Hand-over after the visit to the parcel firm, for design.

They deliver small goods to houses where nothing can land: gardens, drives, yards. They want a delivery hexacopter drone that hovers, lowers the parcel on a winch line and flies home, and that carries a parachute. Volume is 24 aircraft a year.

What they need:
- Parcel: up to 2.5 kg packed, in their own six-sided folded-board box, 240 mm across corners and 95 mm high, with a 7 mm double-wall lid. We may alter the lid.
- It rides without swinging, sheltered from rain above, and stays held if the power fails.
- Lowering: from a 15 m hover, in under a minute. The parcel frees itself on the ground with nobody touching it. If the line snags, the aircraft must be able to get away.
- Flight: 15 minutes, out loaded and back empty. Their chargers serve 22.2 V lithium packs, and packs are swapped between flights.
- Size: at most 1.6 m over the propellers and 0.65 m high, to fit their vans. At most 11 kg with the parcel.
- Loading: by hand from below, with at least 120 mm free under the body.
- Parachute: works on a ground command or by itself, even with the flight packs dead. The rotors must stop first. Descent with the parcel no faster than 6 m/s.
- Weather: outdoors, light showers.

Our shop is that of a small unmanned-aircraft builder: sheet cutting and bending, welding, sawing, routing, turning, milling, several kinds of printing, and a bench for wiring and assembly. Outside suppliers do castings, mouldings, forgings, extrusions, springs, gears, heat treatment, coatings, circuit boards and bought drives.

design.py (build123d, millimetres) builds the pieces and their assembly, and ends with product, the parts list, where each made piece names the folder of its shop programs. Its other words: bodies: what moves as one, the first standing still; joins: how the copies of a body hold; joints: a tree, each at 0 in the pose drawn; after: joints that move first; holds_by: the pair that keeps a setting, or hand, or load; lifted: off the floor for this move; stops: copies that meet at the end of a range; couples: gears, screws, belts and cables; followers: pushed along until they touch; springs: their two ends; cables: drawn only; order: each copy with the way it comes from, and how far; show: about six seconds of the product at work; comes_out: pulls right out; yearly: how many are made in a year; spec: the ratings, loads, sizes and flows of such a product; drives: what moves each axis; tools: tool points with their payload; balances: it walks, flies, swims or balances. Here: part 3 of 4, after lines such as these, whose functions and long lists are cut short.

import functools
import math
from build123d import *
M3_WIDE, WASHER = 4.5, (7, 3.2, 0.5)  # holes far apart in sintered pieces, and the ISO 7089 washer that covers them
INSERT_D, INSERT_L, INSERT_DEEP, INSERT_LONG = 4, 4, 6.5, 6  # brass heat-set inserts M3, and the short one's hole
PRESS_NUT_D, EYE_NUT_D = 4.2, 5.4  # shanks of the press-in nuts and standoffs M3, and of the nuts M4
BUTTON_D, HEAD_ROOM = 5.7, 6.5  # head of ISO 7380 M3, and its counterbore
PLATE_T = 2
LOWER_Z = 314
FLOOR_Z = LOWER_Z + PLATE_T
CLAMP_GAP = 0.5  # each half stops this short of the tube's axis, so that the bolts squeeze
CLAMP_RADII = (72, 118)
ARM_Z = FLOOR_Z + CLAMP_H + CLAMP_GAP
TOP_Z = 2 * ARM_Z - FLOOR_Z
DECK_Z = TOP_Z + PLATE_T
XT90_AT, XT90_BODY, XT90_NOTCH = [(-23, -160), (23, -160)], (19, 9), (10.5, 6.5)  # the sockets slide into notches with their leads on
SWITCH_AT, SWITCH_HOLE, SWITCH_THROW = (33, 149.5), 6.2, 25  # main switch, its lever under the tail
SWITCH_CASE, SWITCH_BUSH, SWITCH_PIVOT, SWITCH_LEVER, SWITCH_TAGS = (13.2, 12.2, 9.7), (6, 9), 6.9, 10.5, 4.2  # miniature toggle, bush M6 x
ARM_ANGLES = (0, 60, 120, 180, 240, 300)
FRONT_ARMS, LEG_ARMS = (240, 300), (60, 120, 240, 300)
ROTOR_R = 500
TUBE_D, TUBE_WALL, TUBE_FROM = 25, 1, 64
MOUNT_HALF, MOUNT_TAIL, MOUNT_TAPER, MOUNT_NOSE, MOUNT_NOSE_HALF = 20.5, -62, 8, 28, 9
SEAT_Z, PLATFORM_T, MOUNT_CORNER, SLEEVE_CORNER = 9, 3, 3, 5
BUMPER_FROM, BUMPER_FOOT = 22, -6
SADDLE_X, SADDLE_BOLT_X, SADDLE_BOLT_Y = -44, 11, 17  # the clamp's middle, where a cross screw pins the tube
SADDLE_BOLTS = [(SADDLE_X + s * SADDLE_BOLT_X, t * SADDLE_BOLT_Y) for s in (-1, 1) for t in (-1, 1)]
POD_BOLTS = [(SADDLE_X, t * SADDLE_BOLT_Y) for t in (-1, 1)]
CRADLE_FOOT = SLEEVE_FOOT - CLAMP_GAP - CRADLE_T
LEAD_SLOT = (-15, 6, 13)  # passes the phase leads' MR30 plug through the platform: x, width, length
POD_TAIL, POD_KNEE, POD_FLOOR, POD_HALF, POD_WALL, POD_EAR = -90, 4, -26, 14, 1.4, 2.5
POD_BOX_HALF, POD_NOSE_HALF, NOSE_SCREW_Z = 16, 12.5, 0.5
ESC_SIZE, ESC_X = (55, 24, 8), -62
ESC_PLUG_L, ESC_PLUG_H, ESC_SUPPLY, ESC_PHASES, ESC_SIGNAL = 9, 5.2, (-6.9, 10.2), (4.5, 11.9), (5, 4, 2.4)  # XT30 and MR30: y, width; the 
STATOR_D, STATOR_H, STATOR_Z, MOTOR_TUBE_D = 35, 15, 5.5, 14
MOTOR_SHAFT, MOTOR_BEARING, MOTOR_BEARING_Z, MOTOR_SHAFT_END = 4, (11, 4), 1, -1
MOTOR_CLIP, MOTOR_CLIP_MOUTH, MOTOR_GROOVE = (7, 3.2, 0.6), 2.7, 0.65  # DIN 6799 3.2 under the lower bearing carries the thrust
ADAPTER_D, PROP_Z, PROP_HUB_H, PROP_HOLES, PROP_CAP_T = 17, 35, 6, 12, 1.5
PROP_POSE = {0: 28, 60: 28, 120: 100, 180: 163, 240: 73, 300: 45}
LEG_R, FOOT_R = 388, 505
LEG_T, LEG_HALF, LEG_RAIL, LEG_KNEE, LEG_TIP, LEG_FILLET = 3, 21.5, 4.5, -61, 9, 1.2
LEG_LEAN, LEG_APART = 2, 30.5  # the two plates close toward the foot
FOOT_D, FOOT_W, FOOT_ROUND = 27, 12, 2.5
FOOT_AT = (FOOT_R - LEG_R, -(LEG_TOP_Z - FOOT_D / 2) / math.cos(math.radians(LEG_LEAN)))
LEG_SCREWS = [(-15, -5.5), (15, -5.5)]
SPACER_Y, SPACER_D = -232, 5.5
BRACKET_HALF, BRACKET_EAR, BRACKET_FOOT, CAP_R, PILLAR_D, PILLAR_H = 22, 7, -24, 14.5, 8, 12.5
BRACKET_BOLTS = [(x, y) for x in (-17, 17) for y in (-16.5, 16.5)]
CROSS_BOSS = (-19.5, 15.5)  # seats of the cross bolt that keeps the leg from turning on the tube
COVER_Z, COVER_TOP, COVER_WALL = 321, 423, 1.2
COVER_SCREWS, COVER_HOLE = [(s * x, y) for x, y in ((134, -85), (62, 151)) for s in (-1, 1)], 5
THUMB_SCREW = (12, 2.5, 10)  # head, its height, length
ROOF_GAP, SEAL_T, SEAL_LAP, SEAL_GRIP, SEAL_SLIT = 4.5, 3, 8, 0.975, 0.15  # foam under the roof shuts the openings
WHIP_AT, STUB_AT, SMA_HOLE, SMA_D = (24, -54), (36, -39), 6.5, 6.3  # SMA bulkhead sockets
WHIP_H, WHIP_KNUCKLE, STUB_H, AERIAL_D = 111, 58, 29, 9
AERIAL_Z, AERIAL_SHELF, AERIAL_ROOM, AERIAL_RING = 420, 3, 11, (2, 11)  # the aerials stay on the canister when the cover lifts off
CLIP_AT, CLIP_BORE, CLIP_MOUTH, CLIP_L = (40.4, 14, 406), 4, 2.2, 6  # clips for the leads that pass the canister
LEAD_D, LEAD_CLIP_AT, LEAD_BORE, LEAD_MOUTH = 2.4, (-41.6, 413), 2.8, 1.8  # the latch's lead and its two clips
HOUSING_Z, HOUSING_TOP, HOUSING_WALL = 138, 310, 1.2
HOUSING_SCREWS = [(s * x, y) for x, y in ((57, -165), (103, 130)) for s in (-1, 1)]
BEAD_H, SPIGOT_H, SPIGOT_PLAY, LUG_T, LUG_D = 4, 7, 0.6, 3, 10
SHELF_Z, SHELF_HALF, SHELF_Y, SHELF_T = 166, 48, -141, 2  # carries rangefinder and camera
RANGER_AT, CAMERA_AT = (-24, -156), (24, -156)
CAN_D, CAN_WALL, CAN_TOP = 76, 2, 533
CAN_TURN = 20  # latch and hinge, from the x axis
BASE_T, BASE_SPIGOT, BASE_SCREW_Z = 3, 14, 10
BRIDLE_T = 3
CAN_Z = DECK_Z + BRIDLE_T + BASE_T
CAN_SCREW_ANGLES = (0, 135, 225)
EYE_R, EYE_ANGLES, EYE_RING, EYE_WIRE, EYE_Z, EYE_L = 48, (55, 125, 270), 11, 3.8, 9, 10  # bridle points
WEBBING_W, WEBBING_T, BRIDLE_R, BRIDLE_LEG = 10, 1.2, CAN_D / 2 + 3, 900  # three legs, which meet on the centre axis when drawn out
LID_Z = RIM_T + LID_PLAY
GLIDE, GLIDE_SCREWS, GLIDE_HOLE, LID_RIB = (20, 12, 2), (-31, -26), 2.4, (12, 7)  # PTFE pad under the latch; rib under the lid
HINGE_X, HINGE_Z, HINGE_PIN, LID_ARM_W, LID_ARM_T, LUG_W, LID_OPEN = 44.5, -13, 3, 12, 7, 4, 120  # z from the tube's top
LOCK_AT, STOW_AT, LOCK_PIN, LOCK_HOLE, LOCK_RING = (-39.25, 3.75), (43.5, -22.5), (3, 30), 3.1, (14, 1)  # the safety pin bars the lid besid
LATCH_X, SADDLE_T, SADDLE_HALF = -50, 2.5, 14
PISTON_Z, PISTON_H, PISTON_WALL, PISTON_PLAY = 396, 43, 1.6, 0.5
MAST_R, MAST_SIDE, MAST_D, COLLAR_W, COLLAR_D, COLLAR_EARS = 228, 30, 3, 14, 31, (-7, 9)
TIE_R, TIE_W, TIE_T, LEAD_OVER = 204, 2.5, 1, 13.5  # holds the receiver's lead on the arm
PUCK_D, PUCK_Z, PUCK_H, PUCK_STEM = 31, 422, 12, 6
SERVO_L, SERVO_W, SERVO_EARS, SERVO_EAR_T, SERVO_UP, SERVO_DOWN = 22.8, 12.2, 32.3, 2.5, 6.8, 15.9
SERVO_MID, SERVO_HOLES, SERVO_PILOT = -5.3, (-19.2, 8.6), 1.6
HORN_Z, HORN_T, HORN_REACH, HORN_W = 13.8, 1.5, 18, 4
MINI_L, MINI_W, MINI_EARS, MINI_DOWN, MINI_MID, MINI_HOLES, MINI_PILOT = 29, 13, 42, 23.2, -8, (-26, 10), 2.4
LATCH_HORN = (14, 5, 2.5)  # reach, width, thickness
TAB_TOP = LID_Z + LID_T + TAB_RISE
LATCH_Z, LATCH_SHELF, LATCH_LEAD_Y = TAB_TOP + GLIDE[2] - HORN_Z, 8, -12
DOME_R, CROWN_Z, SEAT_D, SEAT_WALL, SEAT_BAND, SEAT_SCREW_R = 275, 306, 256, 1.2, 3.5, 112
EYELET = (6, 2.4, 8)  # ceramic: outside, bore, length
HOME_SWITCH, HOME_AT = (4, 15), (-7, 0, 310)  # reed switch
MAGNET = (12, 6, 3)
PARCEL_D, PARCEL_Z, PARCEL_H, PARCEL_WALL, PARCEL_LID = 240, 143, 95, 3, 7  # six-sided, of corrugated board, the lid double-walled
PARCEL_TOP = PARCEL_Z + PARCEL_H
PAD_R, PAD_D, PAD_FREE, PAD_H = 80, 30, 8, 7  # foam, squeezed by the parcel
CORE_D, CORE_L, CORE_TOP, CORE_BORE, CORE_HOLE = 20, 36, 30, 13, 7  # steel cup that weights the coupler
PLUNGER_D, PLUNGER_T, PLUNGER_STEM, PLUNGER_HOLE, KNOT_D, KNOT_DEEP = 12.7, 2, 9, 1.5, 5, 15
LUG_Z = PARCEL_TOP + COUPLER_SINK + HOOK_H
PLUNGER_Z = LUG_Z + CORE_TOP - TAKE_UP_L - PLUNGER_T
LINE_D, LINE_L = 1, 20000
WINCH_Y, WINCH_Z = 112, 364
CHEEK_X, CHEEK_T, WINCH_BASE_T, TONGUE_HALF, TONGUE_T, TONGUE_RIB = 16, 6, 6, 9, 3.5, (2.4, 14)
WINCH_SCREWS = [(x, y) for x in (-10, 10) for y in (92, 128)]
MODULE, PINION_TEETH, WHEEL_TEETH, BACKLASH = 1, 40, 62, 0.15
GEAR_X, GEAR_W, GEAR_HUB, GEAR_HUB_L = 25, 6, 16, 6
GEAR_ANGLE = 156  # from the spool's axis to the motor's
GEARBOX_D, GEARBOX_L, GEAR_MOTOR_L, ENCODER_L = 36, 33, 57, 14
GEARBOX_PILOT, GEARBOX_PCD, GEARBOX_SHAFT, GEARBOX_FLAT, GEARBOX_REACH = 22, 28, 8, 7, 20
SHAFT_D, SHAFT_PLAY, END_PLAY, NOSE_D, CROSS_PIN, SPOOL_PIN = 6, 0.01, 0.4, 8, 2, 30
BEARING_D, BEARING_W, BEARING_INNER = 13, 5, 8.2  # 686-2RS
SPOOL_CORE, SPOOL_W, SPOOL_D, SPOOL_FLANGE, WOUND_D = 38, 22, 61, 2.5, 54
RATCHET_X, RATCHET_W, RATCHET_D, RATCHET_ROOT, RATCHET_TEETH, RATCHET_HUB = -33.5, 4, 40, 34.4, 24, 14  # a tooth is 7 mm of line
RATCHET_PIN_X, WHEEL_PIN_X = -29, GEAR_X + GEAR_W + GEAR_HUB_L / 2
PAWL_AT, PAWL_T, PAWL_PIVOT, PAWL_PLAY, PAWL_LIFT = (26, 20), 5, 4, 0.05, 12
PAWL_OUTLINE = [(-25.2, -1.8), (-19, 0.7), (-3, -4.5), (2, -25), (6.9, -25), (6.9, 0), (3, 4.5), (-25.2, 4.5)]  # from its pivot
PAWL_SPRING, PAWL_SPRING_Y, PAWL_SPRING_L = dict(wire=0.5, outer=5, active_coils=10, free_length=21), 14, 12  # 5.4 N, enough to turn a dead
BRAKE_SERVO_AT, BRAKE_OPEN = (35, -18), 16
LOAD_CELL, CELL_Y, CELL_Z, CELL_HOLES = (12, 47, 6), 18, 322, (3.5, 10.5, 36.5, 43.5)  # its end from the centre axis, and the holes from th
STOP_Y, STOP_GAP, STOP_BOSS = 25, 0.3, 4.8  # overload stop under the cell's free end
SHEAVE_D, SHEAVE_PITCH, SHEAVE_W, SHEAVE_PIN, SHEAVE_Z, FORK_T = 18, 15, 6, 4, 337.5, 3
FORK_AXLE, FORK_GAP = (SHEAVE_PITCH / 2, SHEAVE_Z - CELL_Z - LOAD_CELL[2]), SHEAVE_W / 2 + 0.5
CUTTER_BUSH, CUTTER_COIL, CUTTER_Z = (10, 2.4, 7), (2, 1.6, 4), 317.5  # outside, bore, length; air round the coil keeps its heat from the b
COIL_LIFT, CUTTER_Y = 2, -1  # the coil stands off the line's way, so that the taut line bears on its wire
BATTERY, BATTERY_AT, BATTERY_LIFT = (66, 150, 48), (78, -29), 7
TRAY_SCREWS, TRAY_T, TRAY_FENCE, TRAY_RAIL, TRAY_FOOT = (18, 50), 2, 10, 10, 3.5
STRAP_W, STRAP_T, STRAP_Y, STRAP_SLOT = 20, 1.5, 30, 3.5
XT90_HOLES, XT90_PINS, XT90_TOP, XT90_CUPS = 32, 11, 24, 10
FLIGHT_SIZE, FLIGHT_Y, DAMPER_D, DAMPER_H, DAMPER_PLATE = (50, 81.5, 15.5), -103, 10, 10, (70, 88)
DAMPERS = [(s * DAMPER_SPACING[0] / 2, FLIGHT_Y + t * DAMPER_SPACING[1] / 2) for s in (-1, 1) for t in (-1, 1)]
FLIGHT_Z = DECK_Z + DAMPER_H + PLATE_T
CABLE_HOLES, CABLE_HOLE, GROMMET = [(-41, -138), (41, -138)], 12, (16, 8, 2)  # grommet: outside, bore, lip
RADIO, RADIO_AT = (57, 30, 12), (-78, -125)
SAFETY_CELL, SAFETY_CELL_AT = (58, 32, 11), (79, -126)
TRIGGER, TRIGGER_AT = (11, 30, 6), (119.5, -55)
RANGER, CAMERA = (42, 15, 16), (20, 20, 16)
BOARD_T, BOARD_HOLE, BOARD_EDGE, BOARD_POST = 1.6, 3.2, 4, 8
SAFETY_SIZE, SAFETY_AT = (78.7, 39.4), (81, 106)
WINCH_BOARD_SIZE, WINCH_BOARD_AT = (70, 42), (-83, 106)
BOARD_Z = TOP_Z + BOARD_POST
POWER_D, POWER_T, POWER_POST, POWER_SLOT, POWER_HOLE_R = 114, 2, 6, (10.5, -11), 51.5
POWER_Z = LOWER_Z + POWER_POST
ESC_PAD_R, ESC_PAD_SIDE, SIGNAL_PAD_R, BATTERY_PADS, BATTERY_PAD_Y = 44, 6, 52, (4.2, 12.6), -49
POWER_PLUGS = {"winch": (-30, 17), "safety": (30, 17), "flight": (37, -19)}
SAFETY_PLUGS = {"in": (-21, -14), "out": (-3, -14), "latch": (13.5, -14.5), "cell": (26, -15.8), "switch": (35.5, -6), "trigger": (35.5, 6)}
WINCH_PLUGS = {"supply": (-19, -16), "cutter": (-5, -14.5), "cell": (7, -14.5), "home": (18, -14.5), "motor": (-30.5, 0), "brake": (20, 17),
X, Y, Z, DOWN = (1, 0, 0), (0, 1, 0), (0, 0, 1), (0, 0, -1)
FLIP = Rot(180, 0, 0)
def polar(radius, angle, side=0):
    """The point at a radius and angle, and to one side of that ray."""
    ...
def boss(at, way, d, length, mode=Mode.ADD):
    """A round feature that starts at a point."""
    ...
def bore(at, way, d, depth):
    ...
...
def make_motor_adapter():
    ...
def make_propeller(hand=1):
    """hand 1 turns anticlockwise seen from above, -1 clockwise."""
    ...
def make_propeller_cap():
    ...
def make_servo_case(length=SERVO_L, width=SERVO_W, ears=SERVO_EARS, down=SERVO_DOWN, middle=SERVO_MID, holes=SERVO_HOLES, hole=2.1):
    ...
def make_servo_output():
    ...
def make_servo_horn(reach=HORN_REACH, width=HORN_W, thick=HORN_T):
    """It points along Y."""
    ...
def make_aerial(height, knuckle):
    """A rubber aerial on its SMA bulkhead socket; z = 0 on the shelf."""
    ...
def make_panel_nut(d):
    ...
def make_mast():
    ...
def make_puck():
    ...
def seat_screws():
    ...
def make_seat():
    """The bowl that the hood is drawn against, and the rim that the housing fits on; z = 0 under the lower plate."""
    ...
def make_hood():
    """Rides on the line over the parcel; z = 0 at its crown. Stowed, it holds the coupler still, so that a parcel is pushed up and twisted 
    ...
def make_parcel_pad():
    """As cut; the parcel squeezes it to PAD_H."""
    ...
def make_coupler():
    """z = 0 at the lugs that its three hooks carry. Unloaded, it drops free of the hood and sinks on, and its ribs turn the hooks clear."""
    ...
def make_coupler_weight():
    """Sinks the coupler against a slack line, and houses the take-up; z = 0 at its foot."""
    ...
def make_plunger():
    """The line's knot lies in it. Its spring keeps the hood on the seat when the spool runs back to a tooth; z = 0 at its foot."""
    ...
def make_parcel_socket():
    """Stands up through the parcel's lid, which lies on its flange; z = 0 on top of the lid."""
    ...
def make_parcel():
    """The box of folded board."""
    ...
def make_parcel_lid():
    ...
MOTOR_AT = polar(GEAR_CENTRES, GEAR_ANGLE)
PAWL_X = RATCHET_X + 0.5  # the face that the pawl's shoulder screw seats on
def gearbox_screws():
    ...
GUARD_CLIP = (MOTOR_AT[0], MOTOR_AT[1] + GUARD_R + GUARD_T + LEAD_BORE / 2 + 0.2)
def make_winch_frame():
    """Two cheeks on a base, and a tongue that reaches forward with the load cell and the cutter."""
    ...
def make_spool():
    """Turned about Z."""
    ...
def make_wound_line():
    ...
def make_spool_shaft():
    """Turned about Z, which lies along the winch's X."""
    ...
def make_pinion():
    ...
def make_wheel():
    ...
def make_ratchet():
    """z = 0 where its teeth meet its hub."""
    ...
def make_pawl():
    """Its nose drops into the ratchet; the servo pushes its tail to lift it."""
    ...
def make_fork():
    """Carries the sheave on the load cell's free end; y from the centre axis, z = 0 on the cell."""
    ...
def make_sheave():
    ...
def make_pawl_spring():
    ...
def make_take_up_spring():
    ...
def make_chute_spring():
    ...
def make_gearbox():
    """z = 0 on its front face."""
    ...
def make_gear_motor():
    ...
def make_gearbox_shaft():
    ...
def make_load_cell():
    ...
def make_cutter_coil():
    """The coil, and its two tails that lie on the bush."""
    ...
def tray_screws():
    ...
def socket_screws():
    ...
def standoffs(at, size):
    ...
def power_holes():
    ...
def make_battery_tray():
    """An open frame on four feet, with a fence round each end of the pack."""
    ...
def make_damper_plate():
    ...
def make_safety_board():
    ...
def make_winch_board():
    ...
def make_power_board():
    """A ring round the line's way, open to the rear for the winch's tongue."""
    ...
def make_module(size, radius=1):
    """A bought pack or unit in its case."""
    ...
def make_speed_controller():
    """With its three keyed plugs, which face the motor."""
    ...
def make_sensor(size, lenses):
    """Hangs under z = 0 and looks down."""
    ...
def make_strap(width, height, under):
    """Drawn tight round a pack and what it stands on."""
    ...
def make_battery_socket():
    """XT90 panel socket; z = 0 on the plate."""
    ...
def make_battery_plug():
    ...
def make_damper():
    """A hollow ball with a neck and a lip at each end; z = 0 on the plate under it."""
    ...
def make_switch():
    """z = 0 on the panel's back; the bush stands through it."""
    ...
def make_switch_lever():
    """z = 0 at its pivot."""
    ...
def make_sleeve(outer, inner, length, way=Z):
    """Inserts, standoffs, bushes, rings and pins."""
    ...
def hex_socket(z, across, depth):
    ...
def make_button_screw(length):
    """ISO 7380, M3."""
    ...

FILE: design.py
def make_socket_screw(length):
    """ISO 4762, M3."""
    with BuildPart() as screw:
        turned([(0, -length), (1.15, -length), (1.5, 0.35 - length), (1.5, 0), (2.75, 0), (2.75, 2.7), (2.5, 3), (0, 3)])
        hex_socket(3, 2.5, 1.65)
    return screw.part


def make_tapping_screw(length, d=2, head=3.8, height=1.7):
    """Pan head."""
    with BuildPart() as screw:
        turned([(0, -length), (d / 10, -length), (d / 2, 0.8 * d - length), (d / 2, 0), (head / 2, 0), (head / 2, 0.6 * height), (head / 3, height), (0, height)])
        pocket(about(0.55 * d), about(0.25), (0.6 * height, height))
        pocket(about(0.25), about(0.55 * d), (0.6 * height, height))
    return screw.part


def make_thumb_screw():
    """DIN 653, M3."""
    head, height, length = THUMB_SCREW
    with BuildPart() as screw:
        turned([(0, -length), (1.2, -length), (1.5, 0.3 - length), (1.5, 0), (head / 2, 0), (head / 2, height), (0, height)])
        with PolarLocations(head / 2, 34):
            Box(0.6, 0.6, 2 * height, rotation=(0, 0, 45), mode=Mode.SUBTRACT)
    return screw.part


def make_horn_screw():
    """ISO 7045, M2 x 5."""
    with BuildPart() as screw:
        turned([(0, -5), (0.75, -5), (1, -4.75), (1, 0), (2, 0), (2, 1), (1.3, 1.6), (0, 1.6)])
        pocket(about(1), about(0.25), (0.8, 2))
        pocket(about(0.25), about(1), (0.8, 2))
    return screw.part


def make_spring_pin(length, d=CROSS_PIN):
    """It lies along X, slotted."""
    with BuildPart() as pin:
        boss((-length / 2, 0, 0), X, d, length)
        chamfer(pin.edges().filter_by(GeomType.CIRCLE), 0.2)
        bore((-length / 2, 0, 0), X, d - 0.8, length)
        pocket(about(length / 2), about(0.1), (0, d))
    return pin.part


def make_set_screw():
    """ISO 4026, M3 x 5."""
    with BuildPart() as screw:
        turned([(0, -5), (1.15, -5), (1.5, -4.65), (1.5, 0), (0, 0)])
        hex_socket(0, 1.5, 1.5)
    return screw.part


def make_nut(height):
    """M3: ISO 4032, or with its collar ISO 10511."""
    across, body = 5.5, 2.4
    with BuildPart() as nut:
        prism(Plane.XY, [polar(across / math.sqrt(3), angle) for angle in range(0, 360, 60)], body)
        boss((0, 0, 0), Z, across - 0.4, height)
        Hole(3 / 2)
    return nut.part


def make_press_nut(d, shank, body, height):
    with BuildPart() as nut:
        turned([(d / 2, -0.9), (shank / 2, -0.9), (shank / 2, 0), (body / 2, 0), (body / 2, height), (d / 2, height)])
    return nut.part


def make_shoulder_screw(d, length):
    """Thread M3."""
    with BuildPart() as screw:
        turned([(0, -7), (1.2, -7), (1.5, -6.7), (1.5, -1.5), (1.1, -1.5), (1.1, 0), (d / 2, 0), (d / 2, length), (3.5, length), (3.5, length + 3), (0, length + 3)])
        hex_socket(length + 3, 2, 1.5)
    return screw.part


def make_eye_bolt():
    """M4; the eye is open along X."""
    with BuildPart() as bolt:
        turned([(0, -EYE_L), (1.6, -EYE_L), (2, 0.4 - EYE_L), (2, 0), (4.5, 0), (4.5, 3), (0, 3)])
        with Locations(Pos(0, 0, EYE_Z) * Rot(0, 90, 0)):
            Torus(EYE_RING / 2, EYE_WIRE / 2)
    return bolt.part


def make_grommet():
    """z = 0 on the plate."""
    outer, inner, lip = GROMMET
    half = [(inner / 2, lip), (outer / 2, lip), (outer / 2, 0), (CABLE_HOLE / 2, 0)]
    with BuildPart() as grommet:
        turned([*half, *((r, -PLATE_T - z) for r, z in reversed(half))])
    return grommet.part


def make_cable_tie():
    """Drawn round the arm, which lies along X, and a lead on top of it."""
    with BuildPart() as tie:
        with BuildSketch(Plane.YZ):
            with BuildSketch(mode=Mode.PRIVATE) as bundle:
                Circle(TUBE_D / 2)
                with Locations((0, LEAD_OVER)):
                    Circle(1)
                make_hull()
            add(offset(bundle.sketch, TIE_T, mode=Mode.PRIVATE))
            add(bundle.sketch, mode=Mode.SUBTRACT)
        extrude(amount=TIE_W / 2, both=True)
        pad(about(TIE_W - 0.3), about(2.2), (-TUBE_D / 2 - 3.5, -TUBE_D / 2 - 0.3))
    return tie.part


# ---------------------------------------------------------------- places

ARMS = {angle: Rot(0, 0, angle) * Pos(0, 0, ARM_Z) for angle in ARM_ANGLES}
PODS = {angle: arm * Pos(ROTOR_R, 0, 0) for angle, arm in ARMS.items()}
MOTORS = {angle: pod * Pos(0, 0, SEAT_Z) for angle, pod in PODS.items()}
ROTORS = {angle: motor * Rot(0, 0, PROP_POSE[angle] - angle) for angle, motor in MOTORS.items()}
ANTICLOCKWISE = ARM_ANGLES[::2]
LEGS = [ARMS[angle] * Pos(LEG_R, 0, 0) for angle in LEG_ARMS]
COLLAR = ARMS[300] * Pos(MAST_R, 0, 0)
CANISTER = Pos(0, 0, CAN_TOP) * Rot(0, 0, CAN_TURN)
HINGE, HINGE_WAY = CANISTER * Pos(HINGE_X, 0, HINGE_Z), (*polar(1, CAN_TURN + 90), 0)
SWITCH = Pos(*SWITCH_AT, FLOOR_Z) * FLIP
LATCH = CANISTER * Pos(LATCH_X, 0, LATCH_Z) * Rot(0, 0, 90)
WINCH = Pos(0, WINCH_Y, WINCH_Z)
SIDES = (-1, 1)


def on_shaft(x, y=0, z=0, turn=0):
    """A piece whose Z lies along the winch's X."""
    return WINCH * Pos(x, y, z) * Plane.YZ.location * Rot(0, 0, turn)


def facing(at, way):
    """A fastener at a point, its head toward way."""
    return Plane(at, z_dir=way).location


def leg_bolt(y):
    """Head and nut of a bolt through both plates of a leg, at a height on them."""
    lean = math.radians(LEG_LEAN)
    half = leg_gap(y) + LEG_T / math.cos(lean) + BUTTON_D / 2 * math.tan(lean)
    return [facing((leg_edge(y, 0.5), s * half, y * math.cos(lean) - TUBE_D / 2), (0, s, 0)) for s in SIDES]


def cheek(s, x, y, depth):
    """On a leg plate's outer face, or a depth under it."""
    return leg_side(s) * Pos(x, y, s * (depth - LEG_T / 2)) * (FLIP if s > 0 else Pos())


GEARBOX = on_shaft(CHEEK_X, *MOTOR_AT)
PINION_TURN = GEAR_ANGLE + 180 - (0.5 - GEAR_ANGLE * WHEEL_TEETH / 360 % 1) * 360 / PINION_TEETH  # its teeth in the wheel's gaps
PINION = on_shaft(GEAR_X, *MOTOR_AT, PINION_TURN)
BRAKE_SERVO = WINCH * Plane((-CHEEK_X - CHEEK_T, *BRAKE_SERVO_AT), x_dir=Z, z_dir=(-1, 0, 0)).location
SHEAVE_AT = (0, SHEAVE_PITCH / 2, SHEAVE_Z)
PAWL_SPRING_AT = (PAWL_X - 0.5 - PAWL_T / 2, WINCH_Y + PAWL_SPRING_Y, WINCH_Z + PAWL_AT[1] + PAWL_OUTLINE[-1][1])
BOARD_POSTS = [*standoffs(SAFETY_AT, SAFETY_SIZE), *standoffs(WINCH_BOARD_AT, WINCH_BOARD_SIZE)]

if __name__ == "__main__":
    screw = {length: make_button_screw(length) for length in (6, 8, 10, 12, 16, 18, 20, 22, 30)}
    hub_bolt, bridle_bolt, washer, grommet = make_socket_screw(40), make_socket_screw(45), make_sleeve(*WASHER), make_grommet()
    insert, nut, servo_screw = make_sleeve(INSERT_D, 3, INSERT_L, DOWN), make_nut(4), make_tapping_screw(8)
    long_insert, latch_screw, thumb_screw = make_sleeve(INSERT_D, 3, INSERT_LONG, DOWN), make_tapping_screw(9.5, 2.9, 5.5, 2.4), make_thumb_screw()
    clamp, tube, mount, cradle, pod, esc = make_root_clamp(), make_arm_tube(), make_motor_mount(), make_motor_clamp(), make_pod(), make_speed_controller()
    motor_base, motor_bearing, stator, ring = make_motor_base(), make_motor_bearing(), make_motor_stator(), make_motor_ring()
    bell, circlip, adapter, prop_cap = make_motor_bell(), make_motor_circlip(), make_motor_adapter(), make_propeller_cap()
    anticlockwise, clockwise = make_propeller(1), make_propeller(-1)
    bracket, cap, leg_plate, spacer, foot = make_leg_bracket(), make_leg_cap(), make_leg_plate(), make_leg_spacer(), make_foot()
    tray, battery, strap, socket, plug = make_battery_tray(), make_module(BATTERY, 3), make_strap(BATTERY[0], BATTERY[2], TRAY_T), make_battery_socket(), make_battery_plug()
    output, horn_screw = make_servo_output(), make_horn_screw()
    damper, press_nut, foam = make_damper(), make_press_nut(3, PRESS_NUT_D, 6.3, 1.5), make_parcel_pad()
    short_post, long_post = make_sleeve(PRESS_NUT_D, 3, POWER_POST), make_sleeve(PRESS_NUT_D, 3, BOARD_POST)
    eye, eye_nut, aerial_nut = make_eye_bolt(), make_press_nut(4, EYE_NUT_D, 7.9, 2), make_panel_nut(SMA_D)
    outer_ring, inner_ring = make_sleeve(BEARING_D, BEARING_INNER + 0.1, BEARING_W), make_sleeve(BEARING_INNER, SHAFT_D, BEARING_W)
    bearing_places = [on_shaft(-CHEEK_X - CHEEK_T), on_shaft(CHEEK_X + CHEEK_T - BEARING_W)]
    radial = lambda radius, angle: facing((*polar(radius, angle), CAN_Z + BASE_SCREW_Z), (*polar(1, angle), 0))

    assembly = Compound(children=[
        Pos(0, 0, LOWER_Z) * make_lower_plate(),  # Lower plate-1
        Pos(0, 0, TOP_Z) * make_top_plate(),  # Top plate-1
        *[arm * Pos(r, 0, 0) * side * clamp for side in (FLIP, Pos()) for arm in ARMS.values() for r in CLAMP_RADII],  # Root clamp
        *[Pos(*spot, DECK_Z) * hub_bolt for spot in hub_bolts() if spot not in bridle_bolts()],  # Hub bolt
        Pos(0, 0, DECK_Z) * make_bridle_plate(),  # Bridle plate-1
        *[Pos(*spot, DECK_Z + BRIDLE_T) * bridle_bolt for spot in bridle_bolts()],  # Bridle plate bolt
        *[Pos(*spot, DECK_Z) * grommet for spot in CABLE_HOLES],  # Grommet
        *[Pos(*spot, LOWER_Z) * FLIP * nut for spot in hub_bolts()],  # Hub nut
        *[arm * Pos(TUBE_FROM, 0, 0) * tube for arm in ARMS.values()],  # Arm tube
        *[place * mount for angle, place in PODS.items() if angle not in FRONT_ARMS],  # Motor mount
        *[PODS[angle] * mount for angle in FRONT_ARMS],  # Front motor mount
        *[place * cradle for place in PODS.values()],  # Motor clamp
        *[place * Pos(*spot, CRADLE_FOOT) * FLIP * screw[10] for place in PODS.values() for spot in SADDLE_BOLTS],  # Saddle screw, thread lock
        *[place * Pos(SADDLE_X, 0, CRADLE_FOOT) * FLIP * screw[30] for place in PODS.values()],  # Cross screw, thread lock
        *[place * pod for place in PODS.values()],  # Pod

        *[place * Pos(*spot, CRADLE_FOOT - POD_EAR) * FLIP * screw[6] for place in PODS.values() for spot in POD_BOLTS],  # Pod screw, thread lock
        *[place * facing((BUMPER_FROM, 0, NOSE_SCREW_Z), X) * insert for place in PODS.values()],  # Pod insert
        *[place * facing((MOUNT_NOSE, 0, NOSE_SCREW_Z), X) * screw[10] for place in PODS.values()],  # Nose screw, thread lock
        *[place * Pos(ESC_X, 0, POD_FLOOR + POD_WALL) * esc for place in PODS.values()],  # Speed controller
        *[place * motor_base for place in MOTORS.values()],  # Motor base
        *[place * Pos(0, 0, z) * motor_bearing for place in MOTORS.values() for z in (MOTOR_BEARING_Z, STATOR_Z + STATOR_H - MOTOR_BEARING[1])],  # Motor bearing
        *[place * stator for place in MOTORS.values()],  # Motor stator
        *[place * ring for place in ROTORS.values()],  # Motor magnet ring
        *[place * bell for place in ROTORS.values()],  # Motor bell
        *[place * Pos(0, 0, MOTOR_BEARING_Z - MOTOR_GROOVE) * circlip for place in ROTORS.values()],  # Motor circlip
        *[place * adapter for place in ROTORS.values()],  # Motor adapter
        *[place * Pos(*spot, -PLATFORM_T) * FLIP * screw[6] for place in MOTORS.values() for spot in motor_screws()],  # Motor screw, thread lock
        *[place * Pos(0, 0, PROP_Z) * anticlockwise for angle, place in ROTORS.items() if angle in ANTICLOCKWISE],  # Propeller CCW
        *[place * Pos(0, 0, PROP_Z) * clockwise for angle, place in ROTORS.items() if angle not in ANTICLOCKWISE],  # Propeller CW
        *[place * Pos(0, 0, PROP_Z + PROP_HUB_H) * prop_cap for place in ROTORS.values()],  # Hub cap plate
        *[place * Pos(s * PROP_HOLES / 2, 0, PROP_Z + PROP_HUB_H + PROP_CAP_T) * screw[12] for place in ROTORS.values() for s in SIDES],  # Cap screw, thread lock
        *[leg * bracket for leg in LEGS],  # Leg bracket
        *[leg * cap for leg in LEGS],  # Leg cap
        *[leg * Pos(*spot, -CLAMP_GAP - BRACKET_EAR) * FLIP * insert for leg in LEGS for spot in BRACKET_BOLTS],  # Bracket insert
        *[leg * Pos(*spot, PILLAR_H) * screw[20] for leg in LEGS for spot in BRACKET_BOLTS],  # Bracket screw, thread lock
        *[leg * Pos(0, 0, CROSS_BOSS[1]) * hub_bolt for leg in LEGS],  # Cross bolt
        *[leg * Pos(0, 0, CROSS_BOSS[0]) * FLIP * nut for leg in LEGS],  # Cross nut
        *[leg * leg_side(s) * leg_plate for leg in LEGS for s in SIDES],  # Leg plate
        *[leg * cheek(s, *spot, LEG_T) * insert for leg in LEGS for s in SIDES for spot in LEG_SCREWS],  # Leg insert
        *[leg * cheek(s, *spot, 0) * screw[8] for leg in LEGS for s in SIDES for spot in LEG_SCREWS],  # Leg screw, thread lock
        *[leg * Pos(0, leg_bolt(SPACER_Y)[1].position.Y, 0) * leg_bolt(SPACER_Y)[0] * spacer for leg in LEGS],  # Leg spacer
        *[leg * leg_bolt(SPACER_Y)[0] * screw[22] for leg in LEGS],  # Spacer bolt
        *[leg * Pos(FOOT_AT[0], 0, FOOT_D / 2 - ARM_Z) * foot for leg in LEGS],  # Foot
        *[leg * leg_bolt(FOOT_AT[1])[0] * screw[18] for leg in LEGS],  # Foot bolt
        *[leg * leg_bolt(y)[1] * nut for leg in LEGS for y in (SPACER_Y, FOOT_AT[1])],  # Leg nut
        COLLAR * make_mast_collar(),  # Mast collar-1
        COLLAR * Pos(0, MAST_SIDE - 10, COLLAR_EARS[0]) * FLIP * insert,  # Collar insert-1
        COLLAR * Pos(0, MAST_SIDE - 10, COLLAR_EARS[1]) * screw[16],  # Collar screw, thread lock-1
        COLLAR * Pos(0, MAST_SIDE, 3) * make_mast(),  # Mast-1
        COLLAR * Pos(0, MAST_SIDE, PUCK_Z - ARM_Z) * make_puck(),  # Satellite receiver-1
        ARMS[300] * Pos(TIE_R, 0, 0) * make_cable_tie(),  # Cable tie-1
        *[Pos(*spot, LOWER_Z) * short_post for spot in power_holes()],  # Power standoff
        Pos(0, 0, POWER_Z) * make_power_board(),  # Power board-1
        *[Pos(*spot, POWER_Z + POWER_T) * screw[6] for spot in power_holes()],  # Power board screw, thread lock
        *[Pos(*spot, TOP_Z) * long_post for spot in BOARD_POSTS],  # Board standoff
        Pos(*SAFETY_AT, BOARD_Z) * make_safety_board(),  # Safety board-1
        Pos(*WINCH_BOARD_AT, BOARD_Z) * make_winch_board(),  # Winch board-1
        *[Pos(*spot, BOARD_Z + BOARD_T) * screw[6] for spot in BOARD_POSTS],  # Board screw, thread lock
        *[Pos(s * BATTERY_AT[0], BATTERY_AT[1], DECK_Z) * tray for s in SIDES],  # Battery tray
        *[Pos(*spot, TOP_Z) * FLIP * press_nut for spot in tray_screws()],  # Tray nut
        *[Pos(*spot, DECK_Z + TRAY_FOOT) * screw[8] for spot in tray_screws()],  # Tray screw, thread lock
        *[Pos(s * BATTERY_AT[0], BATTERY_AT[1], DECK_Z + BATTERY_LIFT) * battery for s in SIDES],  # Flight battery
        *[Pos(s * BATTERY_AT[0], BATTERY_AT[1] + t * STRAP_Y, DECK_Z + BATTERY_LIFT) * strap for s in SIDES for t in SIDES],  # Strap
        *[Pos(*spot, DECK_Z) * socket for spot in XT90_AT],  # XT90 socket
        *[Pos(*spot, DECK_Z) * plug for spot in XT90_AT],  # XT90 plug
        *[Pos(*spot, DECK_Z + 3) * screw[10] for spot in socket_screws()],  # Socket screw
        *[Pos(*spot, TOP_Z) * FLIP * nut for spot in socket_screws()],  # Socket nut
        *[Pos(*spot, DECK_Z) * damper for spot in DAMPERS],  # Damper
        Pos(0, FLIGHT_Y, DECK_Z + DAMPER_H) * make_damper_plate(),  # Damper plate-1
        Pos(0, FLIGHT_Y, FLIGHT_Z) * make_module(FLIGHT_SIZE, 6),  # Flight controller-1
        Pos(*RADIO_AT, DECK_Z) * make_module(RADIO),  # Telemetry radio-1
        Pos(*TRIGGER_AT, DECK_Z) * make_module(TRIGGER),  # Trigger receiver-1
        Pos(*SAFETY_CELL_AT, DECK_Z) * make_module(SAFETY_CELL, 2),  # Safety cell-1
        Pos(*SAFETY_CELL_AT, DECK_Z) * Rot(0, 0, 90) * make_strap(*SAFETY_CELL[1:], PLATE_T),  # Short strap-1
        SWITCH * make_switch(),  # Main switch-1
        SWITCH * Pos(0, 0, SWITCH_PIVOT) * Rot(0, -SWITCH_THROW / 2, 0) * make_switch_lever(),  # Main switch lever-1
        SWITCH * Pos(0, 0, PLATE_T) * make_panel_nut(SWITCH_BUSH[0]),  # Switch nut-1
        Pos(0, 0, DECK_Z + BRIDLE_T) * make_canister_base(),  # Canister base-1
        *[Pos(*spot, CAN_Z) * screw[10] for spot in base_screws()],  # Launcher screw, thread lock
        *[Pos(*spot, TOP_Z) * FLIP * press_nut for spot in base_screws()],  # Launcher nut
        *[Pos(*polar(EYE_R, angle), DECK_Z + BRIDLE_T) * Rot(0, 0, angle + 90) * eye for angle in EYE_ANGLES],  # Bridle eye
        *[Pos(*polar(EYE_R, angle), TOP_Z) * FLIP * eye_nut for angle in EYE_ANGLES],  # Eye nut
        *[radial(CAN_D / 2 - CAN_WALL - 0.3, angle) * insert for angle in CAN_SCREW_ANGLES],  # Canister insert
        *[radial(CAN_D / 2, angle) * screw[6] for angle in CAN_SCREW_ANGLES],  # Canister screw, nylon patch
        Pos(0, 0, CAN_Z) * make_canister_tube(),  # Canister tube-1
        Pos(0, 0, CAN_Z) * make_chute_spring(),  # Launch spring-1
        Pos(0, 0, PISTON_Z) * make_piston(),  # Launch cup-1
        Pos(0, 0, PISTON_Z + 2) * Rot(0, 0, CAN_TURN) * make_canopy(),  # Canopy-1
        CANISTER * make_canister_rim(),  # Canister rim-1
        CANISTER * make_canister_lid(),  # Canister lid-1
        CANISTER * Pos(0, 0, TAB_TOP) * make_glide_pad(),  # Glide pad-1
        *[CANISTER * Pos(x, 0, TAB_TOP + GLIDE[2]) * servo_screw for x in GLIDE_SCREWS],  # Glide screw
        HINGE * Rot(0, 0, 90) * make_spring_pin(20, HINGE_PIN),  # Hinge spring pin-1
        CANISTER * Pos(STOW_AT[0], 0, STOW_AT[1]) * make_safety_pin(),  # Safety pin-1
        LATCH * make_servo_case(MINI_L, MINI_W, MINI_EARS, MINI_DOWN, MINI_MID, MINI_HOLES, 3.1),  # Latch servo-1
        LATCH * Rot(0, 0, 180) * output,  # Latch servo output-1
        LATCH * Rot(0, 0, 180) * make_servo_horn(*LATCH_HORN),  # Latch horn-1
        BRAKE_SERVO * make_servo_case(),  # Brake servo-1
        BRAKE_SERVO * Rot(0, 0, -90) * output,  # Brake servo output-1
        BRAKE_SERVO * Rot(0, 0, -90) * make_servo_horn(),  # Brake horn-1
        *[place * Pos(0, 0, HORN_Z + thick) * horn_screw for place, thick in ((LATCH, LATCH_HORN[2]), (BRAKE_SERVO, HORN_T))],  # Horn screw, thread lock
        *[LATCH * Pos(x, 0, SERVO_EAR_T) * latch_screw for x in MINI_HOLES],  # Latch servo screw
        *[BRAKE_SERVO * Pos(x, 0, SERVO_EAR_T) * servo_screw for x in SERVO_HOLES],  # Servo screw
        WINCH * make_winch_frame(),  # Winch frame-1
        *[Pos(*spot, FLOOR_Z) * FLIP * insert for spot in WINCH_SCREWS],  # Winch insert
        *[Pos(*spot, LOWER_Z) * FLIP * screw[8] for spot in WINCH_SCREWS],  # Winch screw, thread lock
        GEARBOX * make_gearbox(),  # Winch gearbox-1
        GEARBOX * make_gear_motor(),  # Winch motor-1
        on_shaft(CHEEK_X, *MOTOR_AT, PINION_TURN) * make_gearbox_shaft(),  # Gearbox shaft-1
        *[on_shaft(CHEEK_X + CHEEK_T, *spot) * screw[10] for spot in gearbox_screws()],  # Gearbox screw, thread lock
        PINION * make_pinion(),  # Pinion-1
        PINION * facing((GEARBOX_FLAT - GEARBOX_SHAFT / 2 + 5, 0, GEAR_W + GEAR_HUB_L / 2), X) * make_set_screw(),  # Set screw, thread lock-1
        *[place * outer_ring for place in bearing_places],  # Spool bearing outer ring
        *[place * inner_ring for place in bearing_places],  # Spool bearing inner ring
        on_shaft(0) * make_spool_shaft(),  # Spool shaft-1
        on_shaft(0) * make_spool(),  # Spool-1
        on_shaft(0) * make_wound_line(),  # Wound line-1
        on_shaft(GEAR_X) * make_wheel(),  # Gear wheel-1
        on_shaft(RATCHET_X) * make_ratchet(),  # Ratchet-1
        on_shaft(0) * make_spring_pin(SPOOL_PIN),  # Spool spring pin-1
        on_shaft(WHEEL_PIN_X) * make_spring_pin(GEAR_HUB),  # Wheel spring pin-1
        on_shaft(RATCHET_PIN_X) * make_spring_pin(RATCHET_HUB),  # Ratchet spring pin-1
        on_shaft(PAWL_X - 0.5 - PAWL_T, *PAWL_AT) * make_pawl(),  # Pawl-1
        on_shaft(PAWL_X, *PAWL_AT) * FLIP * long_insert,  # Pawl insert-1
        on_shaft(PAWL_X, *PAWL_AT) * FLIP * make_shoulder_screw(PAWL_PIVOT, PAWL_T + 1),  # Pawl pivot, thread lock-1
        Pos(PAWL_SPRING_AT) * make_pawl_spring(),  # Pawl spring-1
        Pos(0, CELL_Y, CELL_Z) * make_load_cell(),  # Load cell-1
        Pos(0, STOP_Y, FLOOR_Z + STOP_BOSS) * insert,  # Overload insert-1
        Pos(0, STOP_Y, CELL_Z - STOP_GAP - 5) * FLIP * make_set_screw(),  # Overload screw, thread lock-1
        Pos(0, 0, CELL_Z + LOAD_CELL[2]) * make_fork(),  # Sheave fork-1
        *[Pos(0, CELL_Y + y, CELL_Z + LOAD_CELL[2] + FORK_T) * screw[8] for y in CELL_HOLES[:2]],  # Fork screw, thread lock
        *[Pos(0, CELL_Y + y, FLOOR_Z + 2) * FLIP * screw[8] for y in CELL_HOLES[2:]],  # Gauge screw, thread lock
        facing(SHEAVE_AT, X) * make_sheave(),  # Sheave-1
        facing((-FORK_GAP, *SHEAVE_AT[1:]), X) * make_shoulder_screw(SHEAVE_PIN, 2 * FORK_GAP + FORK_T),  # Sheave axle-1
        facing((-FORK_GAP - FORK_T, *SHEAVE_AT[1:]), (-1, 0, 0)) * make_nut(2.4),  # Sheave nut, thread lock-1
        Pos(0, CUTTER_Y, CUTTER_Z) * make_sleeve(*CUTTER_BUSH),  # Cutter bush-1
        Pos(0, CUTTER_Y, CUTTER_Z + COIL_LIFT) * make_cutter_coil(),  # Cutter coil-1
        Pos(0, 0, LOWER_Z) * make_seat(),  # Hood seat-1
        *[Pos(*spot, FLOOR_Z) * press_nut for spot in seat_screws()],  # Seat nut
        *[Pos(*spot, HOUSING_TOP) * FLIP * washer for spot in seat_screws()],  # Seat washer
        *[Pos(*spot, HOUSING_TOP - WASHER[2]) * FLIP * screw[10] for spot in seat_screws()],  # Seat screw, thread lock
        Pos(0, 0, LOWER_Z - EYELET[2]) * make_sleeve(*EYELET),  # Line eyelet-1
        facing(HOME_AT, (-1, 0, 0)) * make_sleeve(HOME_SWITCH[0], 0, HOME_SWITCH[1]),  # Home switch-1
        Pos(0, 0, HOUSING_Z) * make_housing(),  # Parcel housing-1
        *[Pos(*spot, HOUSING_TOP - SPIGOT_H) * FLIP * insert for spot in HOUSING_SCREWS],  # Housing insert
        *[Pos(*spot, HOUSING_TOP - SPIGOT_H - LUG_T) * FLIP * washer for spot in HOUSING_SCREWS],  # Housing washer
        *[Pos(*spot, HOUSING_TOP - SPIGOT_H - LUG_T - WASHER[2]) * FLIP * screw[8] for spot in HOUSING_SCREWS],  # Housing screw, thread lock
        Pos(*RANGER_AT, SHELF_Z) * make_sensor(RANGER, ((-7, 11), (7, 11))),  # Rangefinder-1
        Pos(*CAMERA_AT, SHELF_Z) * make_sensor(CAMERA, ((0, 14),)),  # Camera-1
        Pos(0, 0, CROWN_Z) * make_hood(),  # Hood-1
        Pos(0, 0, CROWN_Z - MAGNET[2] - 0.5) * make_sleeve(*MAGNET),  # Home magnet-1
        *[Pos(*polar(PAD_R, angle), PARCEL_TOP + PAD_H - PAD_FREE) * foam for angle in (90, 210, 330)],  # Parcel pad
        Pos(0, 0, LUG_Z) * make_coupler(),  # Coupler-1
        Pos(0, 0, LUG_Z + CORE_TOP - CORE_L) * make_coupler_weight(),  # Coupler weight-1
        Pos(0, 0, PLUNGER_Z) * make_plunger(),  # Line plunger-1
        Pos(0, 0, PLUNGER_Z + PLUNGER_T) * make_take_up_spring(),  # Line spring-1
        Pos(0, 0, PARCEL_TOP) * make_parcel_socket(),  # Parcel socket-1
        Pos(0, 0, PARCEL_Z) * make_parcel(),  # Parcel-1
        Pos(0, 0, PARCEL_TOP - PARCEL_LID) * make_parcel_lid(),  # Parcel lid-1
        Pos(0, 0, COVER_Z) * make_cover(),  # Cover-1
        Pos(0, 0, COVER_TOP - COVER_WALL - SEAL_T) * make_roof_seal(),  # Roof seal-1
        *[Pos(*spot, FLOOR_Z) * FLIP * long_insert for spot in COVER_SCREWS],  # Cover insert
        *[Pos(*spot, LOWER_Z) * FLIP * washer for spot in COVER_SCREWS],  # Cover spring washer
        *[Pos(*spot, LOWER_Z - WASHER[2]) * FLIP * thumb_screw for spot in COVER_SCREWS],  # Cover thumb screw
        Pos(0, 0, AERIAL_Z) * make_aerial_bracket(),  # Aerial bracket-1
        Pos(*WHIP_AT, AERIAL_Z) * make_aerial(WHIP_H, WHIP_KNUCKLE),  # Whip aerial-1
        Pos(*STUB_AT, AERIAL_Z) * make_aerial(STUB_H, STUB_H / 2),  # Stub aerial-1
        *[Pos(*spot, AERIAL_Z - AERIAL_SHELF) * FLIP * aerial_nut for spot in (WHIP_AT, STUB_AT)],  # Aerial nut
    ])


# ---------------------------------------------------------------- cables

def cable(d, colour, corners, place=Pos(), stuff="rubber"):
    """A cable on the airframe from corner to corner, bent at each to a little over three diameters."""
    points = [(place * Pos(corner)).position for corner in corners]
    ways = [(b - a).normalized() for a, b in zip(points, points[1:])]
    stations = [(points[0], ways[0])]
    for corner, before, after in zip(points[1:], ways, ways[1:]):
        reach = 3.15 * d * math.tan(math.radians(before.get_angle(after)) / 2)
        for spot, way in ((corner - before * reach, before), (corner + after * reach, after)):
            if (spot - stations[-1][0]).length > 1:
                stations.append((spot, way))
    if (points[-1] - stations[-1][0]).length < 1:
        stations.pop()
    stations.append((points[-1], ways[-1]))
    return {"d": d, "finish": f"{colour} {stuff}", "through": [["frame", [round(v, 2) for v in spot], [round(v, 3) for v in way]] for spot, way in stations]}


def cores(d, colours, corners, step):
    """Single cores side by side, a step apart."""
    return [cable(d, colour, corners, Pos(Vector(step) * (k - (len(colours) - 1) / 2))) for k, colour in enumerate(colours)]


def arm_cables(arm):
    """Supply and signal through the tube, past its cross bolts, to their plugs on the speed controller; three phases from the third plug up to the motor."""
    board, esc, floor = POWER_Z + POWER_T - ARM_Z, ROTOR_R + ESC_X + ESC_SIZE[0] / 2, POD_FLOOR + POD_WALL
    slot, plugs, low, high, side = ROTOR_R + LEAD_SLOT[0], esc + ESC_PLUG_L, floor + ESC_PLUG_H / 2, floor + ESC_SIZE[2] - ESC_SIGNAL[2] / 2, ESC_SUPPLY[0]
    return [*(cable(3, colour, [(ESC_PAD_R, s * ESC_PAD_SIDE, board), (ESC_PAD_R, s * ESC_PAD_SIDE, 0), (100, s * 8, 0), (300, side + 2.5 * s, 0),
                                (slot, side + 2.5 * s, 0), (slot, side + 2.5 * s, low), (plugs, side + 2.5 * s, low)], arm) for s, colour in ((1, "red"), (-1, "black"))),
            cable(1.6, "white", [(SIGNAL_PAD_R, 0, board), (SIGNAL_PAD_R, 0, 3), (TUBE_FROM + 1, side, 3), (slot + 4, side, 3), (slot + 4, side, high), (esc + ESC_SIGNAL[0], side, high)], arm),
            *(cable(3, "black", [(plugs, ESC_PHASES[0] + y, low), (slot, ESC_PHASES[0] + y, low), (slot, y, 4), (slot, y, SEAT_Z + STATOR_Z - 1)], arm) for y in (-3.1, 0, 3.1))]


def battery_cables(s):
    """From one pack to its plug, and from the socket between the front arms to the power board."""
    leads, front, high, low = [], BATTERY_AT[1] - BATTERY[1] / 2, DECK_Z + XT90_TOP + 16, DECK_Z - XT90_CUPS - 16
    for k, colour in enumerate(("black", "red")):
        x, y, pad_x = s * (XT90_AT[1][0] + (k - 0.5) * XT90_PINS), XT90_AT[1][1], s * BATTERY_PADS[k]
        leads += [cable(5, colour, [(s * (58 + 12 * k), front, high), (s * (58 + 12 * k), -127 - 8 * k, high), (x, y, high), (x, y, DECK_Z + XT90_TOP)]),
                  cable(5, colour, [(x, y, DECK_Z - XT90_CUPS), (x, y, low), (pad_x, -105, low), (pad_x, -74, 338), (pad_x, BATTERY_PAD_Y, 338), (pad_x, BATTERY_PAD_Y, POWER_Z + POWER_T)])]
    return leads


def into(at, plugs, name, high, top=BOARD_Z + BOARD_T):
    """The last two corners of a cable that comes down into a board's plug."""
    x, y = at[0] + plugs[name][0], at[1] + plugs[name][1]
    return [(x, y, high), (x, y, top)]


def sideways(name, side=0):
    """The last corners of a cable that passes under the winch motor into a plug on the winch board's edge."""
    x, y, top = WINCH_BOARD_AT[0] + WINCH_PLUGS[name][0] + side, WINCH_BOARD_AT[1] + WINCH_PLUGS[name][1], BOARD_Z + BOARD_T
    return [(x, y - 13, top + 3), (x, y - 4, top + 3), (x, y, top)]


SERVO_CORES = ("yellow", "red", "black")

def harness():
    power = lambda name, high: into((0, 0), POWER_PLUGS, name, high, POWER_Z + POWER_T)[::-1]
    safety = lambda name, high: into(SAFETY_AT, SAFETY_PLUGS, name, high)
    winch = lambda name, high: into(WINCH_BOARD_AT, WINCH_PLUGS, name, high)
    flight_top, flight_side, flight_mid = FLIGHT_Z + FLIGHT_SIZE[2], FLIGHT_SIZE[0] / 2, FLIGHT_Z + 8
    motor_end, motor_y, motor_z = CHEEK_X - GEARBOX_L - GEAR_MOTOR_L - ENCODER_L - 4.5, WINCH_Y + MOTOR_AT[0] - 7, WINCH_Z + MOTOR_AT[1]
    tails, servo_foot = CUTTER_Z + CUTTER_BUSH[2] + 0.75, CAN_TOP + LATCH_Z - MINI_DOWN
    servo_end = (-10, WINCH_Y + BRAKE_SERVO_AT[0] + 2, WINCH_Z + BRAKE_SERVO_AT[1] + SERVO_MID + SERVO_L / 2)
    mast = lambda r, side, z: (*polar(r, 300, side), z)
    eye_top, under_lid = DECK_Z + BRIDLE_T + EYE_Z + (EYE_RING + EYE_WIRE) / 2, CAN_TOP + LID_Z + WEBBING_T / 2
    (lead_x, lead_z), guard = LEAD_CLIP_AT, (WINCH_Y + GUARD_CLIP[0], WINCH_Z + GUARD_CLIP[1])
    lane, _, high = CLIP_AT  # round the canister, clear of the packs
    past = lambda s: [(8 * s, -72, flight_top), (8 * s, -72, high), (8 * s, -46, high), (30 * s, -33, high), (lane * s, -10, high), (lane * s, 50, high)]
    return [
        cable(2.5, "black", [*power("flight", 343), (9, -44, 344), (8, -88, 344), (20, -112, 340), (41, -136, 336), (41, -136, flight_mid), (flight_side, -134, flight_mid)]),
        cable(3.5, "black", [*power("safety", 338), (76, 52, 338), (90, 66, 362), (90, 66, 384), *safety("out", 384)]),
        *cores(1.8, ("red", "black"), [*power("winch", 336), (-72, 38, 336), (-101, 52, 352), (-113, 55, 374), *winch("supply", 374)], (2.4, 0.6, 0)),
        *(cable(1.5, "red", [(-CUTTER_BUSH[0] / 2, CUTTER_Y + s * 1.25, tails), (-12, CUTTER_Y + s * 1.25, tails), (-22, 4 + s, 330), (-62, 27 + s, 330), (-84, 58 + 2 * s, 340), *sideways("cutter", s)]) for s in SIDES),
        cable(2, "white", [(-LOAD_CELL[0] / 2, CELL_Y + 32, CELL_Z + 3), (-13, CELL_Y + 32, CELL_Z + 4), (-13, 28, 341), (-34, 28, 341), (-60, 43, 341), (-78, 64, 343), *sideways("cell")]),
        cable(1.6, "black", [(HOME_AT[0] - HOME_SWITCH[1], 0, HOME_AT[2]), (-34, 0, 310), (-80, 36, 310), (-84, 44, 324), (-73, 64, 340), (-74, 70, 354), *sideways("home")]),
        cable(3, "black", [(motor_end, motor_y, motor_z), (-114, motor_y, motor_z), *winch("motor", 380)]),
        *cores(1.1, SERVO_CORES, [servo_end, (*servo_end[:2], 390), (-48, servo_end[1], 390), *winch("brake", 386)], (1, -1.2, 0)),
        cable(3.5, "black", [*past(1), *safety("in", 400)]),
        cable(2.5, "black", [*past(-1), (-62, 66, 407), (-101, 96, 400), *winch("link", 392)]),
        cable(LEAD_D, "black", [(*latch_lead(), servo_foot), (*latch_lead(), lead_z - 2), (lead_x, -10, lead_z), (lead_x, 46, lead_z), (-20, *guard), (70, *guard), *safety("latch", 400)]),
        cable(3.5, "black", [(*SWITCH_AT, FLOOR_Z + SWITCH_CASE[2] + SWITCH_TAGS), (*SWITCH_AT, 346), (48, 140, 376), (96, 118, 378), *safety("switch", 378)]),
        *cores(1.6, ("red", "black"), [(SAFETY_CELL_AT[0] + SAFETY_CELL[0] / 2, SAFETY_CELL_AT[1] + 8, DECK_Z + 6), (121, -112, 357), (121, -80, 360), (119, 60, 360), (116, 70, 378), *safety("cell", 378)], (1.8, -1.2, 0)),
        cable(2, "black", [(TRIGGER_AT[0] + 3, TRIGGER_AT[1] + TRIGGER[1] / 2, DECK_Z + 4), (123, 70, 354), (122, 86, 374), *safety("trigger", 374)]),
        cable(1.8, "black", [(116.5, -65, DECK_Z + TRIGGER[2]), (116.5, -65, 364), (116.5, -108.5, 364), (STUB_AT[0], -108.5, 364), (*STUB_AT, 396), (*STUB_AT, AERIAL_Z - 12)]),
        cable(1.8, "black", [(-52, -114, DECK_Z + RADIO[2]), (-52, -114, 398), (*WHIP_AT, 398), (*WHIP_AT, AERIAL_Z - 12)]),
        cable(2.5, "black", [(RADIO_AT[0] + RADIO[0] / 2, -120, DECK_Z + 7), (-42, -118, DECK_Z + 7), (-36, -110, flight_mid), (-flight_side, -106, flight_mid)]),
        cable(2, "black", [(*RANGER_AT, SHELF_Z), (*RANGER_AT, 290), (-41, -138, 312), (-41, -138, flight_mid), (-flight_side, -134, flight_mid)]),
        cable(2, "black", [(*CAMERA_AT, SHELF_Z), (*CAMERA_AT, 290), (41, -140.5, 312), (41, -140.5, flight_mid + 4), (flight_side, -138, flight_mid + 4)]),
        cable(2, "black", [mast(MAST_R, MAST_SIDE - 6, PUCK_Z - 1.8), mast(MAST_R, MAST_SIDE - 12, 405), mast(MAST_R - 2, 12, 375), mast(MAST_R - 12, 0, ARM_Z + LEAD_OVER), mast(192, 0, ARM_Z + LEAD_OVER),
                           mast(178, 0, 356), (56, -148, 364), (40, -146, 382), (12, -134, 384), (12, -134, flight_top)]),
        *(cable(WEBBING_T, "red", [(EYE_R, 0, eye_top), (BRIDLE_R, 0, 388), (BRIDLE_R, 0, under_lid), (CAN_D / 2 - 8, 0, under_lid)], Rot(0, 0, angle), "fabric") for angle in EYE_ANGLES),
    ]


LINE = {"d": LINE_D, "finish": "white plastic", "through": [
    ["frame", [0, WINCH_Y, WINCH_Z - WOUND_D / 2], [0, -1, 0]], ["frame", [0, SHEAVE_PITCH / 2, SHEAVE_Z + SHEAVE_PITCH / 2], [0, -1, 0]],
    ["frame", [0, 0, SHEAVE_Z], DOWN], *(["frame", [0, CUTTER_Y + (CUTTER_COIL[1] - LINE_D) / 2, CUTTER_Z + z], DOWN] for z in (CUTTER_BUSH[2], COIL_LIFT)),
    ["frame", [0, 0, LOWER_Z], DOWN], ["hood", [0, 0, CROWN_Z - 1], DOWN], ["plunger", [0, 0, PLUNGER_Z + KNOT_DEEP], DOWN]]}


# ---------------------------------------------------------------- order of assembly

def copies(name, count, group=1):
    """The group-th run of count copies of a piece."""
    return [f"{name}-{(group - 1) * count + k + 1}" for k in range(count)]


def put(names, way=Z, travel=30, **more):
    return {"put": [names] if isinstance(names, str) else names, "from": [round(v, 4) for v in way], "travel": travel, **more}


def built(name, steps, way=Z, travel=60):
    """Steps at the bench, and the step that brings their result in."""
    return [{"group": name, "steps": steps}, put("@" + name, way, travel)]


def axis_of(place):
    return tuple(Plane(place).z_dir)


def mount_name(angle):
    if angle in FRONT_ARMS:
        return f"Front motor mount-{FRONT_ARMS.index(angle) + 1}"
    return f"Motor mount-{ARM_ANGLES.index(angle) + 1}"


def propeller_name(k):
    return f"Propeller {'CCW' if ARM_ANGLES[k - 1] in ANTICLOCKWISE else 'CW'}-{(k + 1) // 2}"


def leg_steps(k, leg):
    steps = [put(f"Leg bracket-{k}"), put(copies("Bracket insert", 4, k), DOWN)]
    for j, s in enumerate(SIDES):
        out = axis_of(leg * cheek(s, 0, 0, 0))
        steps += [put(copies("Leg insert", 2, 2 * k - 1 + j), out), put(f"Leg plate-{2 * k - 1 + j}", out), put(copies("Leg screw, thread lock", 2, 2 * k - 1 + j), out)]
        if s < 0:
            steps += [put([f"Spacer bolt-{k}", f"Foot bolt-{k}"], axis_of(leg * Rot(90, 0, 0))), put([f"Leg spacer-{k}", f"Foot-{k}"], axis_of(leg * Rot(-90, 0, 0)))]
    return [*steps, put(copies("Leg nut", 2, k), axis_of(leg * Rot(-90, 0, 0)))]


def arm_steps(k, angle):
    motor = [f"Motor base-{k}", *copies("Motor bearing", 2, k), f"Motor stator-{k}", f"Motor magnet ring-{k}", f"Motor bell-{k}", f"Motor circlip-{k}", f"Motor adapter-{k}"]
    steps, outward = [put(f"Arm tube-{k}")], (*polar(1, angle), 0)
    if angle == 300:
        steps += built("mast", [put("Mast collar-1"), put("Collar insert-1", DOWN), put("Mast-1"), put("Satellite receiver-1")], outward, 280)
        steps += [put("Collar screw, thread lock-1")]
    steps += [*built(f"drive {k}", [put(mount_name(angle)), put(motor), put(copies("Motor screw, thread lock", 4, k), DOWN)]),
              put(f"Motor clamp-{k}", DOWN), put(f"Cross screw, thread lock-{k}", DOWN, 40), put(copies("Saddle screw, thread lock", 4, k), DOWN),
              *built(f"pod {k}", [put(f"Pod-{k}"), put(f"Pod insert-{k}", outward), put(f"Speed controller-{k}", (*polar(-1, angle), 0), 70)], DOWN),
              put(copies("Pod screw, thread lock", 2, k), DOWN), put(f"Nose screw, thread lock-{k}", outward)]
    if angle in LEG_ARMS:
        j = LEG_ARMS.index(angle) + 1
        steps += [*built(f"leg {j}", leg_steps(j, LEGS[j - 1]), DOWN, 30), put(f"Leg cap-{j}"), put(f"Cross bolt-{j}", Z, 50),
                  put(copies("Bracket screw, thread lock", 4, j)), put(f"Cross nut-{j}", DOWN)]
    return steps
